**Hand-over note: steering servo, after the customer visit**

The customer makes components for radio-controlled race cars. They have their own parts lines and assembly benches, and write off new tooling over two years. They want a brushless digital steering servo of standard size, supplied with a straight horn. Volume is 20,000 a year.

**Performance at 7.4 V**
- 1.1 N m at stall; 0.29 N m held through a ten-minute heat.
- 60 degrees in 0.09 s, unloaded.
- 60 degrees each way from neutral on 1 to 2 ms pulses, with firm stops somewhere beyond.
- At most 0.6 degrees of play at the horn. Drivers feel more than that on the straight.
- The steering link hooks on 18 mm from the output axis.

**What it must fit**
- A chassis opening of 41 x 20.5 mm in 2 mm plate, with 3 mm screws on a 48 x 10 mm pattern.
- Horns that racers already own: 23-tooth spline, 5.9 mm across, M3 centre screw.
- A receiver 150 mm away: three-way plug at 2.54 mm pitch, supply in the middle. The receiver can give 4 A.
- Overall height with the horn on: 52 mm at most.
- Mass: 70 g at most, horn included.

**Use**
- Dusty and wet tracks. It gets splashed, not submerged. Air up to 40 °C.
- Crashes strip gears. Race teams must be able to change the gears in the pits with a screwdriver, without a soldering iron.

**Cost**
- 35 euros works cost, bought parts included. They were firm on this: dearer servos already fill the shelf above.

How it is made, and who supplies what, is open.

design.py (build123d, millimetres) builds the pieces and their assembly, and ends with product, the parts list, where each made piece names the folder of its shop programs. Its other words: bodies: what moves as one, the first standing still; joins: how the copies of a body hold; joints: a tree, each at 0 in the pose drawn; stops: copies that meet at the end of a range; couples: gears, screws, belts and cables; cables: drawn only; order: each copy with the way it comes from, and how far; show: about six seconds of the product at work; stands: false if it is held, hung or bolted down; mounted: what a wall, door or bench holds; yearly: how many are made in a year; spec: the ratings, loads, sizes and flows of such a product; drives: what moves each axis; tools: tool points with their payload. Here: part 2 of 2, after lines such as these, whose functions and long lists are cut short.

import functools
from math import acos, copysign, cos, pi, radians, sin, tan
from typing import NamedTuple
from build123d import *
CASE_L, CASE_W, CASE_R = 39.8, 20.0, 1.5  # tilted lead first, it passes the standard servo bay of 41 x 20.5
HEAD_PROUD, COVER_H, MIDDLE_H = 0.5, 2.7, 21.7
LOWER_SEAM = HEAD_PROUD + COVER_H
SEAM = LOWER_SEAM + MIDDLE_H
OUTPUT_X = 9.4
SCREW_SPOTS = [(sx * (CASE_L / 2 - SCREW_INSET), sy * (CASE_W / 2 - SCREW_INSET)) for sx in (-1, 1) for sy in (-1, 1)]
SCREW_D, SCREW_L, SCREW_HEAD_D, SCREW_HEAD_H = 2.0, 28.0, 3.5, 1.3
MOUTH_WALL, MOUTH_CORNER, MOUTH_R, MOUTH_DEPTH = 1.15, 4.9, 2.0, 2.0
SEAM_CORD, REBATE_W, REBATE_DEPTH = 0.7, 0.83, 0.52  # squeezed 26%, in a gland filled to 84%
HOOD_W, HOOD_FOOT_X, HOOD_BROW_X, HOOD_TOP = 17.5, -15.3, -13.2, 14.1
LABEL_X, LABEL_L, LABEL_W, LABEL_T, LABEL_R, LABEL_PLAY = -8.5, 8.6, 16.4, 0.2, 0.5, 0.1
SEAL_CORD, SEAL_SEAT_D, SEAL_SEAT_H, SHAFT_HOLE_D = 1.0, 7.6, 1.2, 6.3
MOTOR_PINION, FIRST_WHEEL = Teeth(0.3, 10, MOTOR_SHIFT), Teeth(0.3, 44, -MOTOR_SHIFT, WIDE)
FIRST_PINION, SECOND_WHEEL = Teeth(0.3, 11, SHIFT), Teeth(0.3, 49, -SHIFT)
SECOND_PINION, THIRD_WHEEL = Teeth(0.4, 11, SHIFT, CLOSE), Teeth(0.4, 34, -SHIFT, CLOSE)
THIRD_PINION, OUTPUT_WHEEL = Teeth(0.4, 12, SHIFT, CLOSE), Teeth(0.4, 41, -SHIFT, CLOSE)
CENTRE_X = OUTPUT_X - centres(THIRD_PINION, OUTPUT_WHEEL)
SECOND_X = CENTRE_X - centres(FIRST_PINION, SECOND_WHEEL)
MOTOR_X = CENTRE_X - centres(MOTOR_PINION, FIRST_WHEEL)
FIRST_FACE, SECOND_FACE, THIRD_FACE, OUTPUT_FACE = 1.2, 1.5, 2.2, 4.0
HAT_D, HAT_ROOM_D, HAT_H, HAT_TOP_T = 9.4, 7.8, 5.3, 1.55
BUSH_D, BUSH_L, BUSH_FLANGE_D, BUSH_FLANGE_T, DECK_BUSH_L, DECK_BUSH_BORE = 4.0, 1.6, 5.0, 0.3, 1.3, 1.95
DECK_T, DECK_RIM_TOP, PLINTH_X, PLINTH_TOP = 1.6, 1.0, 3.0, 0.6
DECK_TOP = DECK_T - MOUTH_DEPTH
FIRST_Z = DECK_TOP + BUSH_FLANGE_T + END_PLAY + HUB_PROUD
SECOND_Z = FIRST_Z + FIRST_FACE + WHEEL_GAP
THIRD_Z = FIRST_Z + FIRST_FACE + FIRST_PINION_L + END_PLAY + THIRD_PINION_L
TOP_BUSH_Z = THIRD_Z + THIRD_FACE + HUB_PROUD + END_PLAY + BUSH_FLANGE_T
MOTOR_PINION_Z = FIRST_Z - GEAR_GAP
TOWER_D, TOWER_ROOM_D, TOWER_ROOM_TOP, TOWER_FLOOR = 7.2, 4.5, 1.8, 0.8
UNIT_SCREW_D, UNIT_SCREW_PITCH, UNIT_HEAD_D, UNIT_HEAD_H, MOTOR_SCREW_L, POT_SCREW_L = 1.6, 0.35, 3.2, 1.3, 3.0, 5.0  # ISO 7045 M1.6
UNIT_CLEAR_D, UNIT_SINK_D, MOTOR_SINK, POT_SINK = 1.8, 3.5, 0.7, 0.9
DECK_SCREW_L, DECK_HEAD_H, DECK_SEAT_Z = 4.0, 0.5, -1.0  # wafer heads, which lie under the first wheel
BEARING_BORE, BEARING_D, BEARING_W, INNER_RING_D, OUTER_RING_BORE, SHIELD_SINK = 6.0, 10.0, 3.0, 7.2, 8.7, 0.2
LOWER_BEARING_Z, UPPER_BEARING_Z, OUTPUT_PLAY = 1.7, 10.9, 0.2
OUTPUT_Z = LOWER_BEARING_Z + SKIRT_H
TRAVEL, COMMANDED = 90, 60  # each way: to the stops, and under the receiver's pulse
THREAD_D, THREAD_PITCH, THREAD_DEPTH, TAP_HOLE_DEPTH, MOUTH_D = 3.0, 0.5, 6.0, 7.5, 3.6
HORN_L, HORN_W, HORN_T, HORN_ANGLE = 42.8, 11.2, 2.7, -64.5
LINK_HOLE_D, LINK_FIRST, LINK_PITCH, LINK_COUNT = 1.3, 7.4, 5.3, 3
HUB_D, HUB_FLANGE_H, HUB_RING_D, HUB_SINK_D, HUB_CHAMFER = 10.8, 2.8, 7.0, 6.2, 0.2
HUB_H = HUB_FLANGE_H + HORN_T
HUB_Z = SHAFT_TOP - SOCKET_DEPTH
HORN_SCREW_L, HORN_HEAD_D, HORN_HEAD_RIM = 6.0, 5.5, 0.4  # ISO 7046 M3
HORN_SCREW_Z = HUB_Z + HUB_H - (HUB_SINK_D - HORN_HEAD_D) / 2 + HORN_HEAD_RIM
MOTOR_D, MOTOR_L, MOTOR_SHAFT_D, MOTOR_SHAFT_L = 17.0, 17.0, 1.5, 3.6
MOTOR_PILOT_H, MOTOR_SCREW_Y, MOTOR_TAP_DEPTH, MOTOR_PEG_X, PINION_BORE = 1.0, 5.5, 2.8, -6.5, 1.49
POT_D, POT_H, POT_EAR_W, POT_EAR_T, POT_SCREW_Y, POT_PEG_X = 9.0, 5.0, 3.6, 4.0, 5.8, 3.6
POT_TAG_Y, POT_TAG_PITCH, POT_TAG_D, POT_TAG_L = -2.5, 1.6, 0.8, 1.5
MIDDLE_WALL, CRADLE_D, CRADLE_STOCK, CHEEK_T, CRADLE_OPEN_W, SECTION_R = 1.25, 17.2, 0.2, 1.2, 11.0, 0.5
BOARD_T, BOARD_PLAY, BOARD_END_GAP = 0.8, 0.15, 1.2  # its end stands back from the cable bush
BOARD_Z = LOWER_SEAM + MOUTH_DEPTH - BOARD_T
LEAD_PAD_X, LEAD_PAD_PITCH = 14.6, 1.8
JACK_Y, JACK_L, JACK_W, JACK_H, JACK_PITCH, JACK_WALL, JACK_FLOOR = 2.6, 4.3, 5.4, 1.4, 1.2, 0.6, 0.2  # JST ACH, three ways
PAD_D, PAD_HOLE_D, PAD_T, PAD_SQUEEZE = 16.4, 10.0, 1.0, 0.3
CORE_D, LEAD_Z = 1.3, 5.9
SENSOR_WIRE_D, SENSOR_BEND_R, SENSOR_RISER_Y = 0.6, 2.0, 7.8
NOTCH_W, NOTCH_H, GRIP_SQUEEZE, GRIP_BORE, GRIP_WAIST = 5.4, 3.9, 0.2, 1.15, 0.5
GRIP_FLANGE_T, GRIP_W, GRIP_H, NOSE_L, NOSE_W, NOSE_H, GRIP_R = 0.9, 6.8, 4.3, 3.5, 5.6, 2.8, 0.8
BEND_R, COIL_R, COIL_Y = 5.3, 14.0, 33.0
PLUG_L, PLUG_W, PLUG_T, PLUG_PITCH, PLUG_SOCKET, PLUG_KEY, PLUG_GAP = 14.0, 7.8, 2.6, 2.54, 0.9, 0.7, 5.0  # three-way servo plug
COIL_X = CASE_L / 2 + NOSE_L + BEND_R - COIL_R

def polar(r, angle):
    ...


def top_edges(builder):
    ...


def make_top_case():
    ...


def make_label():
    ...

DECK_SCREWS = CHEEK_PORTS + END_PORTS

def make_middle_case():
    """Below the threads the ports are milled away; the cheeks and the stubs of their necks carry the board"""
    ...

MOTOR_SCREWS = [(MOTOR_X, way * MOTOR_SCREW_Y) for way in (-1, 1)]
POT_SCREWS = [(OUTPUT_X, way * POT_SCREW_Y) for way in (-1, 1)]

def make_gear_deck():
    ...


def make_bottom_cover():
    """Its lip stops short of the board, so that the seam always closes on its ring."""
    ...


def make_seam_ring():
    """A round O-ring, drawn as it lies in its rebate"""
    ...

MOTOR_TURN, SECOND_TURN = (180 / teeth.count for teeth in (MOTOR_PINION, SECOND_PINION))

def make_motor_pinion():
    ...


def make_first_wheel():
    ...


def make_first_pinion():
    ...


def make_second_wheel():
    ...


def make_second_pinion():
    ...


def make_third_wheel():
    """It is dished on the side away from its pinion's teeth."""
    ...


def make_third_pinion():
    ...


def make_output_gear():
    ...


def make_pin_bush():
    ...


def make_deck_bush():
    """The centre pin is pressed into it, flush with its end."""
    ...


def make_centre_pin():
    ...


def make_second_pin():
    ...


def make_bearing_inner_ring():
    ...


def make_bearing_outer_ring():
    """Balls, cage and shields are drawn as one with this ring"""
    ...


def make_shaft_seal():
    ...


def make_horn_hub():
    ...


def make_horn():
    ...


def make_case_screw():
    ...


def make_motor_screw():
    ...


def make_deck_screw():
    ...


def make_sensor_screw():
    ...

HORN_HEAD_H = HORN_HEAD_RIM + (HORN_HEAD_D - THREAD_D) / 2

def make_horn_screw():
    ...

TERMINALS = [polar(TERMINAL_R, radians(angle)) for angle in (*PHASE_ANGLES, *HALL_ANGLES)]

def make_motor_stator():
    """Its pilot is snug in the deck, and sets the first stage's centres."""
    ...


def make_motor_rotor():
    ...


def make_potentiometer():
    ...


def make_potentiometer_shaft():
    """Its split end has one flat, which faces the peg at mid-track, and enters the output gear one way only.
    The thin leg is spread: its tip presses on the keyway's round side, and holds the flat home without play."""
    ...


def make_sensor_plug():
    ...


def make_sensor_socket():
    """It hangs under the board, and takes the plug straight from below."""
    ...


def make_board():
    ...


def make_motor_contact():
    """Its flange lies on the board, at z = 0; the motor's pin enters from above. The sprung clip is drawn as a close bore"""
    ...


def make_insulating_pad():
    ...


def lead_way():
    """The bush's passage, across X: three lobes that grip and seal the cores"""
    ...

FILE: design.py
def make_cable_bush():
    """As moulded, larger than its notch, where the cover squeezes it. Its origin is on the lead's centre line, at the case's outer face."""
    seam, flange_foot, way = LOWER_SEAM - LEAD_Z, BOARD_Z - LEAD_Z, lead_way()
    foot, top, flange_top = seam - GRIP_SQUEEZE, seam + NOTCH_H + GRIP_SQUEEZE, seam + GRIP_H
    with BuildPart() as part:
        with BuildSketch(Plane.YZ):
            with Locations((0, seam + GRIP_H / 2)):
                RectangleRounded(GRIP_W, GRIP_H, GRIP_R)
        with BuildSketch(Plane.YZ.offset(NOSE_L)):
            RectangleRounded(NOSE_W, NOSE_H, GRIP_R)
        loft()
        with BuildSketch(Plane.XZ):
            Polygon((0, foot), (0, top), (-MIDDLE_WALL, top), (-MIDDLE_WALL, flange_foot), (-MOUTH_WALL, flange_foot), (-MOUTH_WALL, foot + REBATE_DEPTH),
                    (REBATE_W - MOUTH_WALL, foot + REBATE_DEPTH), (REBATE_W - MOUTH_WALL, foot), align=None)
        extrude(amount=(NOTCH_W + GRIP_SQUEEZE) / 2, both=True)
        with BuildSketch(Plane.YZ.offset(-MIDDLE_WALL)):
            with Locations((0, (flange_foot + flange_top) / 2)):
                RectangleRounded(GRIP_W, flange_top - flange_foot, GRIP_R / 2)
        extrude(amount=-GRIP_FLANGE_T)
        with BuildSketch(Plane.YZ):
            add(way)
        extrude(amount=CASE_W, both=True, mode=Mode.SUBTRACT)
    return part.part


def make_plug():
    """The lead enters at y = 0; the sockets open toward -Y."""
    with BuildPart() as part:
        Box(PLUG_W, PLUG_L, PLUG_T, align=(Align.CENTER, Align.MAX, Align.MIN))
        chamfer(top_edges(part).filter_by(Axis.Y), PLUG_KEY)
        with Locations([(k * PLUG_PITCH, -PLUG_L, PLUG_T / 2) for k in (-1, 0, 1)]):
            Box(PLUG_SOCKET, PLUG_L, PLUG_SOCKET, mode=Mode.SUBTRACT)
        with Locations([(k * PLUG_PITCH * 0.9, -PLUG_L * 0.6, PLUG_T) for k in (-1, 0, 1)]):
            Box(CORE_D, PLUG_L / 5, PLUG_KEY, mode=Mode.SUBTRACT)
    return part.part


def lead_core(k):
    """One core of the ribbon, from its pad through the bush and a loose coil to the plug; k is -1, 0 or 1 across it."""
    y, r, nose_x = k * CORE_D, COIL_R - k * CORE_D, CASE_L / 2 + NOSE_L
    points = [([LEAD_PAD_X - 1, k * LEAD_PAD_PITCH, LEAD_Z], [1, 0, 0]), ([CASE_L / 2 - MIDDLE_WALL - GRIP_FLANGE_T, y, LEAD_Z], [1, 0, 0]), ([nose_x, y, LEAD_Z], [1, 0, 0])]
    for angle in (-pi / 4, 0):
        dx, dy = polar(BEND_R - y, angle)
        points.append(([nose_x + dx, BEND_R + dy, LEAD_Z], [-sin(angle), cos(angle), 0]))
    for quarter in range(7):
        angle, drop = quarter * pi / 2, min(max(quarter - 2, 0) / 3, 1) ** 1.5
        dx, dy = polar(r, angle)
        points.append(([COIL_X + dx, COIL_Y + dy, LEAD_Z + (PLUG_T / 2 - LEAD_Z) * drop], [-sin(angle), cos(angle), 0]))
    points.append(([COIL_X - COIL_R + k * PLUG_PITCH, COIL_Y - PLUG_GAP - 1, PLUG_T / 2], [0, -1, 0]))
    return [["case", point, way] for point, way in points]


def sensor_wire(k):
    """From the potentiometer's tag through the board's notch to the plug beneath; its bends leave slack for plugging"""
    r, y, tag_x, plug_x = SENSOR_BEND_R, SENSOR_RISER_Y, OUTPUT_X + k * POT_TAG_PITCH, OUTPUT_X + k * JACK_PITCH
    tag_z, plug_z = SEAM - MOUTH_DEPTH - POT_H - POT_TAG_L, BOARD_Z - (JACK_H + JACK_FLOOR) / 2
    path = [(tag_x, POT_TAG_Y, tag_z, 0, -1), (tag_x, POT_TAG_Y + r, tag_z - r, 1, 0), (plug_x, y - r, tag_z - r, 1, 0), (plug_x, y, tag_z - 2 * r, 0, -1),
            (plug_x, y, plug_z + r, 0, -1), (plug_x, y - r, plug_z, -1, 0), (plug_x, JACK_Y + JACK_L / 2 - JACK_WALL, plug_z, -1, 0)]
    return [["case", list(point), [0, dy, dz]] for *point, dy, dz in path]


def on(x, z, turn=0.0, y=0.0, flipped=False):
    """A place in the gearbox, z from the upper seam."""
    return Location((x, y, SEAM + z), (180 * flipped, 0, turn))


if __name__ == "__main__":
    pin_bush, seam_ring, motor_contact = make_pin_bush(), make_seam_ring(), make_motor_contact()
    case_screw, deck_screw, motor_screw, sensor_screw = make_case_screw(), make_deck_screw(), make_motor_screw(), make_sensor_screw()
    inner_ring, outer_ring = make_bearing_inner_ring(), make_bearing_outer_ring()
    assembly = Compound(children=[
        Location((0, 0, LOWER_SEAM)) * make_middle_case(),  # Middle case-1
        on(0, 0) * make_top_case(),  # Top case-1
        on(LABEL_X, HOOD_TOP - LABEL_T) * make_label(),  # Label-1
        on(0, 0) * make_gear_deck(),  # Gear deck-1
        Location((0, 0, HEAD_PROUD)) * make_bottom_cover(),  # Bottom cover-1
        on(0, SEAM_CORD / 2 - REBATE_DEPTH) * seam_ring,  # Seam ring-1
        Location((0, 0, LOWER_SEAM + REBATE_DEPTH - SEAM_CORD / 2)) * seam_ring,  # Seam ring-2
        *[Location((x, y, SCREW_HEAD_H), (180, 0, 0)) * case_screw for x, y in SCREW_SPOTS],  # Case screw
        *[on(x, DECK_SEAT_Z, y=y) * deck_screw for x, y in DECK_SCREWS],  # Deck screw
        on(CENTRE_X, DECK_TOP, flipped=True) * make_deck_bush(),  # Deck bush-1
        *[on(x, TOP_BUSH_Z) * pin_bush for x in (CENTRE_X, SECOND_X)],  # Pin bush
        on(CENTRE_X, DECK_TOP - DECK_BUSH_L) * make_centre_pin(),  # Centre pin-1
        on(SECOND_X, TOWER_ROOM_TOP + TOWER_FLOOR) * make_second_pin(),  # Second pin-1
        on(MOTOR_X, -MOUTH_DEPTH) * make_motor_stator(),  # Motor stator-1
        on(MOTOR_X, -MOUTH_DEPTH) * make_motor_rotor(),  # Motor rotor-1
        on(MOTOR_X, MOTOR_PINION_Z, MOTOR_TURN) * make_motor_pinion(),  # Motor pinion-1
        on(CENTRE_X, FIRST_Z) * make_first_wheel(),  # First wheel-1
        on(CENTRE_X, FIRST_Z + FIRST_FACE) * make_first_pinion(),  # First pinion-1
        on(SECOND_X, SECOND_Z) * make_second_wheel(),  # Second wheel-1
        on(SECOND_X, SECOND_Z + HAT_H, SECOND_TURN) * make_second_pinion(),  # Second pinion-1
        on(CENTRE_X, THIRD_Z + THIRD_FACE, flipped=True) * make_third_wheel(),  # Third wheel-1
        on(CENTRE_X, THIRD_Z, flipped=True) * make_third_pinion(),  # Third pinion-1
        on(OUTPUT_X, OUTPUT_Z) * make_output_gear(),  # Output gear-1
        *[on(OUTPUT_X, z) * inner_ring for z in (LOWER_BEARING_Z, UPPER_BEARING_Z)],  # Bearing inner ring
        *[on(OUTPUT_X, z) * outer_ring for z in (LOWER_BEARING_Z, UPPER_BEARING_Z)],  # Bearing outer ring
        on(OUTPUT_X, UPPER_BEARING_Z + BEARING_W + SEAL_SEAT_H / 2) * make_shaft_seal(),  # Shaft seal-1
        on(OUTPUT_X, -MOUTH_DEPTH) * make_potentiometer(),  # Potentiometer-1
        on(OUTPUT_X, -MOUTH_DEPTH) * make_potentiometer_shaft(),  # Potentiometer shaft-1
        *[on(x, DECK_TOP - MOTOR_SINK, y=y) * motor_screw for x, y in MOTOR_SCREWS],  # Motor screw
        *[on(x, PLINTH_TOP - POT_SINK, y=y) * sensor_screw for x, y in POT_SCREWS],  # Sensor screw
        on(MOTOR_X, -MOUTH_DEPTH - MOTOR_L - PAD_T + PAD_SQUEEZE) * make_insulating_pad(),  # Insulating pad-1
        Location((0, 0, BOARD_Z)) * make_board(),  # Board-1
        *[Location((MOTOR_X + x, y, BOARD_Z + BOARD_T)) * motor_contact for x, y in TERMINALS],  # Motor contact
        Location((OUTPUT_X, JACK_Y, BOARD_Z)) * make_sensor_socket(),  # Sensor socket-1
        Location((OUTPUT_X, JACK_Y, BOARD_Z)) * make_sensor_plug(),  # Sensor plug-1
        Location((CASE_L / 2, 0, LEAD_Z)) * make_cable_bush(),  # Cable bush-1
        Location((COIL_X - COIL_R, COIL_Y - PLUG_GAP - 1, 0)) * make_plug(),  # Plug-1
        on(OUTPUT_X, HUB_Z) * make_horn_hub(),  # Horn hub-1
        on(OUTPUT_X, HUB_Z + HUB_FLANGE_H, HORN_ANGLE) * make_horn(),  # Horn-1
        on(OUTPUT_X, HORN_SCREW_Z, HORN_ANGLE) * make_horn_screw(),  # Horn screw-1
    ])

UP, DOWN = [0, 0, 1], [0, 0, -1]
MOTOR = "brushless servo motor 17 x 17, 7.4 V, 26700 rpm, 7.7 mN m at 3 A, winding 2.0 ohm, three 3.3 V Hall sensors, eight plug-in pins 0.6 x 3, locating peg, shaft 1.5 with a pinion of 10 teeth, module 0.3, pressed on"
SENSOR = "servo potentiometer 5 kOhm, 270 deg, conductive plastic, 2 mN m to turn at most, locating peg, split and spread D shaft, three wires"
BEARING = "ball bearing MR106ZZ 6 x 10 x 3"
MOTOR_CONTACTS = [f"Motor contact-{n}" for n in range(1, len(TERMINALS) + 1)]
STALL = 1100  # N mm
REACH = LINK_FIRST + (LINK_COUNT - 1) * LINK_PITCH
TIP = [OUTPUT_X + REACH * cos(radians(HORN_ANGLE)), REACH * sin(radians(HORN_ANGLE)), SEAM + HUB_Z + HUB_H]


def tapped(y, depth):
    return [{"male": False, "d": UNIT_SCREW_D, "pitch": UNIT_SCREW_PITCH, "from": [0, way * y, 0], "to": [0, way * y, -depth]} for way in (-1, 1)]


def hinge(name, body, x, z):
    return {"name": name, "type": "hinge", "on": "case", "moves": body, "at": [x, 0, SEAM + z], "axis": UP}


product = {
    "name": "Brushless digital RC servo, standard size",
    "yearly": 20000,
    "pieces": {
        "Top case": {"folder": "top_case", "material": "PA6-GF30", "finish": "#2f3237 plastic"},
        "Label": {"folder": "label", "material": "PET", "finish": "#1c1c1e plastic"},
        "Middle case": {"folder": "middle_case", "material": "aluminium 6063-T6", "finish": "#25282b anodised"},
        "Gear deck": {"folder": "gear_deck", "material": "PA6-GF30", "finish": "#2f3237 plastic"},
        "Bottom cover": {"folder": "bottom_cover", "material": "PA6-GF30", "finish": "#2f3237 plastic"},
        "Cable bush": {"folder": "cable_bush", "material": "rubber NBR", "finish": "black rubber"},
        "Pin bush": {"folder": "pin_bush", "material": "brass C360", "finish": "brass"},
        "Deck bush": {"folder": "deck_bush", "material": "brass C360", "finish": "brass"},
        "First wheel": {"folder": "first_wheel", "material": "aluminium 7075-T6", "finish": "aluminium"},
        "First pinion": {"folder": "first_pinion", "material": "phosphor bronze", "finish": "bronze"},
        "Second wheel": {"folder": "second_wheel", "material": "aluminium 7075-T6", "finish": "aluminium"},
        "Second pinion": {"folder": "second_pinion", "material": "case-hardening steel 16MnCr5", "finish": "steel"},
        "Third wheel": {"folder": "third_wheel", "material": "case-hardening steel 16MnCr5", "finish": "steel"},
        "Third pinion": {"folder": "third_pinion", "material": "case-hardening steel 16MnCr5", "finish": "steel"},
        "Output gear": {"folder": "output_gear", "material": "stainless steel 420", "finish": "stainless steel"},
        "Horn hub": {"folder": "horn_hub", "material": "aluminium 6061-T6", "finish": "#d4a02a anodised"},
        "Horn": {"folder": "horn", "material": "PA6-GF30", "finish": "#26272a plastic"},
        "Insulating pad": {"folder": "insulating_pad", "material": "foam", "finish": "black foam"},
        "Board": {"folder": "board", "material": "FR4", "finish": "green plastic"},
        "Motor stator": {"bought": MOTOR, "material": "steel", "finish": "zinc steel", "grams": 16, "threads": tapped(MOTOR_SCREW_Y, MOTOR_TAP_DEPTH)},
        "Motor rotor": {"bought": MOTOR, "material": "steel", "finish": "steel", "grams": 3},
        "Motor pinion": {"bought": MOTOR, "material": "brass C360", "finish": "brass", "grams": 0.09},
        "Motor contact": {"bought": "low pin receptacle for a 0.6 mm pin, sprung clip, 3 A, to solder into a 1.4 mm hole", "material": "brass C360", "finish": "brass", "grams": 0.03},
        "Potentiometer": {"bought": SENSOR, "material": "PBT-GF30", "finish": "black plastic", "grams": 1, "threads": tapped(POT_SCREW_Y, POT_EAR_T)},
        "Potentiometer shaft": {"bought": SENSOR, "material": "brass C360", "finish": "brass", "grams": 0.5},
        "Sensor socket": {"bought": "board socket JST BM03B-ACHSS, three ways at 1.2 mm, keyed", "material": "PA6-GF30", "finish": "white plastic", "grams": 0.03},
        "Sensor plug": {"bought": "crimp plug JST ACHR-03V-S, three ways at 1.2 mm, keyed", "material": "PBT-GF30", "finish": "white plastic", "grams": 0.03},
        "Bearing inner ring": {"bought": BEARING, "material": "bearing steel 100Cr6", "finish": "steel", "grams": 0.3},
        "Bearing outer ring": {"bought": BEARING, "material": "bearing steel 100Cr6", "finish": "steel", "grams": 0.5},
        "Centre pin": {"bought": "needle roller 2 x 13.8, hardened and ground, DIN 5402 G2", "material": "bearing steel 100Cr6", "finish": "steel", "grams": 0.35},
        "Second pin": {"bought": "needle roller 2 x 9.8, hardened and ground, DIN 5402 G2", "material": "bearing steel 100Cr6", "finish": "steel", "grams": 0.25},
        "Shaft seal": {"bought": "ORING 6x1", "material": "rubber NBR", "finish": "black rubber"},
        "Seam ring": {"bought": "precision O-ring 31 x 0.7, cord within 0.03, NBR 70", "material": "rubber NBR", "finish": "black rubber", "grams": 0.05},
        "Motor screw": {"bought": "pan head screw M1.6 x 3, cross recess, ISO 7045, with locking patch", "material": "steel", "finish": "zinc steel", "grams": 0.11,
                        "threads": [{"male": True, "d": UNIT_SCREW_D, "pitch": UNIT_SCREW_PITCH, "from": [0, 0, 0], "to": [0, 0, -MOTOR_SCREW_L]}]},
        "Deck screw": {"bought": "wafer head screw M1.6 x 4, head 3.2 x 0.5, cross recess, with locking patch", "material": "steel", "finish": "zinc steel", "grams": 0.08,
                       "threads": [{"male": True, "d": UNIT_SCREW_D, "pitch": UNIT_SCREW_PITCH, "from": [0, 0, 0], "to": [0, 0, -DECK_SCREW_L]}]},
        "Sensor screw": {"bought": "ISO7045 M1.6x5"},
        "Case screw": {"bought": "thread-forming pan head screw 2 x 28, cross recess", "material": "steel", "finish": "blackened steel", "grams": 0.7,
                       "threads": [{"male": True, "d": SCREW_D, "pitch": -0.63, "from": [0, 0, 8 - SCREW_L], "to": [0, 0, -SCREW_L]}]},
        "Horn screw": {"bought": "countersunk screw M3 x 6, cross recess, ISO 7046, with locking patch", "material": "steel", "finish": "blackened steel", "grams": 0.35,
                       "threads": [{"male": True, "d": THREAD_D, "pitch": THREAD_PITCH, "from": [0, 0, -HORN_HEAD_H], "to": [0, 0, -HORN_SCREW_L]}]},
        "Plug": {"bought": "servo plug, three sockets at 2.54 mm, keyed, 3 A", "material": "PA6", "finish": "#2a4fc4 plastic", "grams": 0.5},
    },
    "bodies": {
        "case": ["Middle case-1"],
        "output": ["Output gear-1", "Bearing outer ring-1", "Bearing inner ring-2", "Potentiometer shaft-1", "Horn hub-1", "Horn-1", "Horn screw-1"],
        "third gear": ["Third wheel-1", "Third pinion-1"],
        "second gear": ["Second wheel-1", "Second pinion-1"],
        "first gear": ["First wheel-1", "First pinion-1"],
        "rotor": ["Motor rotor-1", "Motor pinion-1"],
    },
    # The second pin and the upper bearing sit in moulded seats and may be only snug; the case and the output gear shut them in
    "joins": [
        ["Deck bush-1", "Gear deck-1", "press"], ["Pin bush-1", "Top case-1", "press"], ["Pin bush-2", "Top case-1", "press"],
        ["Centre pin-1", "Deck bush-1", "press"], ["Second pin-1", "Gear deck-1", "press"], ["Gear deck-1", "Top case-1", "press"],
        ["Bearing outer ring-1", "Output gear-1", "press"], ["Bearing outer ring-2", "Top case-1", "press"],
        # Retaining compound, cured before the gears go on their pins; the pinions' splines carry the torque
        ["First pinion-1", "First wheel-1", "glue"], ["Second pinion-1", "Second wheel-1", "glue"], ["Third pinion-1", "Third wheel-1", "glue"],
        ["Horn-1", "Horn hub-1", "overmould"], ["Label-1", "Top case-1", "glue"],
        ["Insulating pad-1", "Motor stator-1", "glue"],
        *[["Motor stator-1", contact, "press"] for contact in MOTOR_CONTACTS], *[[contact, "Board-1", "solder"] for contact in MOTOR_CONTACTS],
        ["Sensor socket-1", "Board-1", "solder"], ["Sensor plug-1", "Sensor socket-1", "press"],
    ],
    "joints": [
        {**hinge("output", "output", OUTPUT_X, UPPER_BEARING_Z), "range": [-TRAVEL, TRAVEL]},
        hinge("third gear", "third gear", CENTRE_X, THIRD_Z),
        hinge("second gear", "second gear", SECOND_X, SECOND_Z + HAT_H),
        hinge("first gear", "first gear", CENTRE_X, FIRST_Z + FIRST_FACE),
        hinge("rotor", "rotor", MOTOR_X, -MOUTH_DEPTH),
    ],
    "stops": [{"joint": "output", "at": way * TRAVEL, "between": ["Output gear-1", "Top case-1"]} for way in (-1, 1)],
    "couples": [
        {"follows": "third gear", "drive": "output", "ratio": -OUTPUT_WHEEL.count / THIRD_PINION.count, "between": ["Third pinion-1", "Output gear-1"]},
        {"follows": "second gear", "drive": "third gear", "ratio": -THIRD_WHEEL.count / SECOND_PINION.count, "between": ["Second pinion-1", "Third wheel-1"]},
        {"follows": "first gear", "drive": "second gear", "ratio": -SECOND_WHEEL.count / FIRST_PINION.count, "between": ["First pinion-1", "Second wheel-1"]},
        {"follows": "rotor", "drive": "first gear", "ratio": -FIRST_WHEEL.count / MOTOR_PINION.count, "between": ["Motor pinion-1", "First wheel-1"]},
    ],
    # 7.74 mN m at 3 A, x 207, x 0.92 for each of four greased stages = 1.15 N m at stall, for the 1.1 stated.
    # 0.78 A, or 1.2 W in the winding, gives the rated 0.29 N m. 26700 rpm / 207 = 774 degrees a second, for the 667 stated: 0.09 s for 60 degrees, run-up included.
    "drives": [{"joint": "output", "by": ["Motor stator-1", "Motor rotor-1"], "rated": 0.29, "peak": STALL / 1000, "speed": 667, "brake": False}],
    "tools": [{"on": "Horn-1", "at": TIP, "payload_kg": 1.6}],
    # Supply: 6 to 7.4 V from the receiver, 3 A at stall, by the lead's red and black cores to J1; the blue core brings the pulse to the controller U1.
    # The resettable fuse F1 (holds 1.25 A, trips at 2.5 A) lies before all else, and needs no program: it opens on a short, and within seconds of a held stall.
    # 3.3 V, 20 mA from the regulator U2: controller, Hall sensors and potentiometer; U1 reads a receiver's 3.3 V or 5 V pulse.
    # Motor: three half bridges Q1 to Q6, through the motor's own pins in J2; its pins in J4 bring the three Hall signals to U1.
    # U1 reads the current at the shunt R14 and the motor's heat at the thermistor R18. Its program, not part of this design, is to chop at 3 A,
    # fall back to 0.78 A after 1 s of stall or at 80 C, and let go when the pulse is lost.
    # Potentiometer: three wires and a keyed plug to J3, wiper on U1's converter. There is no brake or stop button: cutting the supply stops the servo.
    # The lead is one ribbon, drawn as three cores that don't twist in its bends
    "cables": [
        *[{"d": CORE_D, "finish": finish, "through": lead_core(k)} for k, finish in ((-1, "blue rubber"), (0, "red rubber"), (1, "black rubber"))],
        *[{"d": SENSOR_WIRE_D, "finish": finish, "through": sensor_wire(k)} for k, finish in ((-1, "red rubber"), (0, "white rubber"), (1, "black rubber"))],
    ],
    "order": [
        {"group": "deck", "steps": [
            {"put": ["Gear deck-1"]},
            {"group": "centre pin", "steps": [{"put": ["Deck bush-1"]}, {"put": ["Centre pin-1"], "from": UP, "travel": 4}]},
            {"put": ["@centre pin"], "from": UP, "travel": 12},
            {"put": ["Second pin-1"], "from": UP, "travel": 12},
            {"group": "motor", "steps": [{"put": ["Motor stator-1", "Motor rotor-1", "Motor pinion-1"]}, {"put": ["Insulating pad-1"], "from": DOWN, "travel": 5}]},
            {"put": ["@motor"], "from": DOWN, "travel": 8},
            {"put": ["Potentiometer-1", "Potentiometer shaft-1"], "from": DOWN, "travel": 12},
            {"put": ["Motor screw-1", "Motor screw-2", "Sensor screw-1", "Sensor screw-2"], "from": UP, "travel": 12}]},
        {"put": ["Middle case-1"]},
        # Heat-sink paste fills the gap between motor and cradle, and later beds the thermistor against the can
        {"put": ["@deck"], "from": UP, "travel": 25},
        {"put": [f"Deck screw-{n}" for n in (1, 2, 3, 4)], "from": UP, "travel": 15},
        # The grinder takes no bore under 3 mm: the hardened pinions are tried with a 2.005 plug gauge, and lapped by hand where it binds
        # Pins and teeth get 0.13 ml of synthetic grease with MoS2, NLGI 1, friction 0.08; the stated torque needs under 0.1
        {"group": "first gear", "steps": [{"put": ["First wheel-1"]}, {"put": ["First pinion-1"], "from": UP, "travel": 4}]},
        {"put": ["@first gear"], "from": UP, "travel": 15},
        {"group": "second gear", "steps": [{"put": ["Second wheel-1"]}, {"put": ["Second pinion-1"], "from": UP, "travel": 4}]},
        {"put": ["@second gear"], "from": UP, "travel": 15},
        {"group": "output gear", "steps": [{"put": ["Output gear-1"]}, {"put": ["Bearing inner ring-1", "Bearing outer ring-1"], "from": DOWN, "travel": 6}]},
        # The potentiometer's flat and the gear's lug both point to the lead's end of the case
        {"put": ["@output gear"], "from": UP, "travel": 15},
        {"group": "third gear", "steps": [{"put": ["Third pinion-1"]}, {"put": ["Third wheel-1"], "from": UP, "travel": 4}]},
        {"put": ["@third gear"], "from": UP, "travel": 20},
        {"put": ["Seam ring-1"], "from": UP, "travel": 25},
        {"group": "top", "steps": [
            {"put": ["Top case-1"]},
            {"put": ["Shaft seal-1", "Pin bush-1", "Pin bush-2"], "from": DOWN, "travel": 18},
            {"put": ["Bearing inner ring-2", "Bearing outer ring-2"], "from": DOWN, "travel": 18}]},
        {"put": ["@top"], "from": UP, "travel": 25},
        # The lead, with bush and plug on it, is soldered to the board first, and goes in with it
        {"group": "board", "steps": [{"put": ["Board-1"]}, {"put": MOTOR_CONTACTS, "from": UP, "travel": 5}, {"put": ["Sensor socket-1"], "from": DOWN, "travel": 4}]},
        {"put": ["@board"], "from": DOWN, "travel": 10},
        # The board is pushed onto the motor's pins. The sensor's wires hang through its notch; their plug is reached from the open underside
        {"put": ["Sensor plug-1"], "from": DOWN, "travel": 6},
        {"put": ["Cable bush-1"], "from": DOWN, "travel": 8},
        {"put": ["Seam ring-2"], "from": DOWN, "travel": 5},
        {"put": ["Bottom cover-1"], "from": DOWN, "travel": 8},
        {"put": [f"Case screw-{n}" for n in (1, 2, 3, 4)], "from": DOWN, "travel": 32},
        {"put": ["Label-1"], "from": UP, "travel": 10},
        # The horn is moulded round the hub, not pushed on
        {"group": "horn", "steps": [{"put": ["Horn hub-1"]}, {"put": ["Horn-1"], "from": UP, "travel": 4}]},
        {"put": ["@horn"], "from": UP, "travel": 8},
        {"put": ["Horn screw-1"], "from": UP, "travel": 8},
        {"put": ["Plug-1"], "from": UP, "travel": 10},
    ],
    "show": [
        {"move": {"output": COMMANDED}, "seconds": 1},
        {"move": {"output": -COMMANDED}, "seconds": 1.5},
        {"move": {"output": COMMANDED / 2}, "seconds": 1.2},
        {"move": {"output": -COMMANDED / 2}, "seconds": 1.5},
        {"move": {"output": 0}, "seconds": 0.8},
    ],
    "stands": False,
    "mounted": ["Top case-1"],
    "spec": {
        "grams": 56,
        "volts": 7.4,
        "loads": [{"joint": "output", "newton_metres": STALL / 1000},
                  {"on": "Horn-1", "newtons": round(STALL / REACH), "way": [-sin(radians(HORN_ANGLE)), cos(radians(HORN_ANGLE)), 0], "at": TIP}],
    },
}
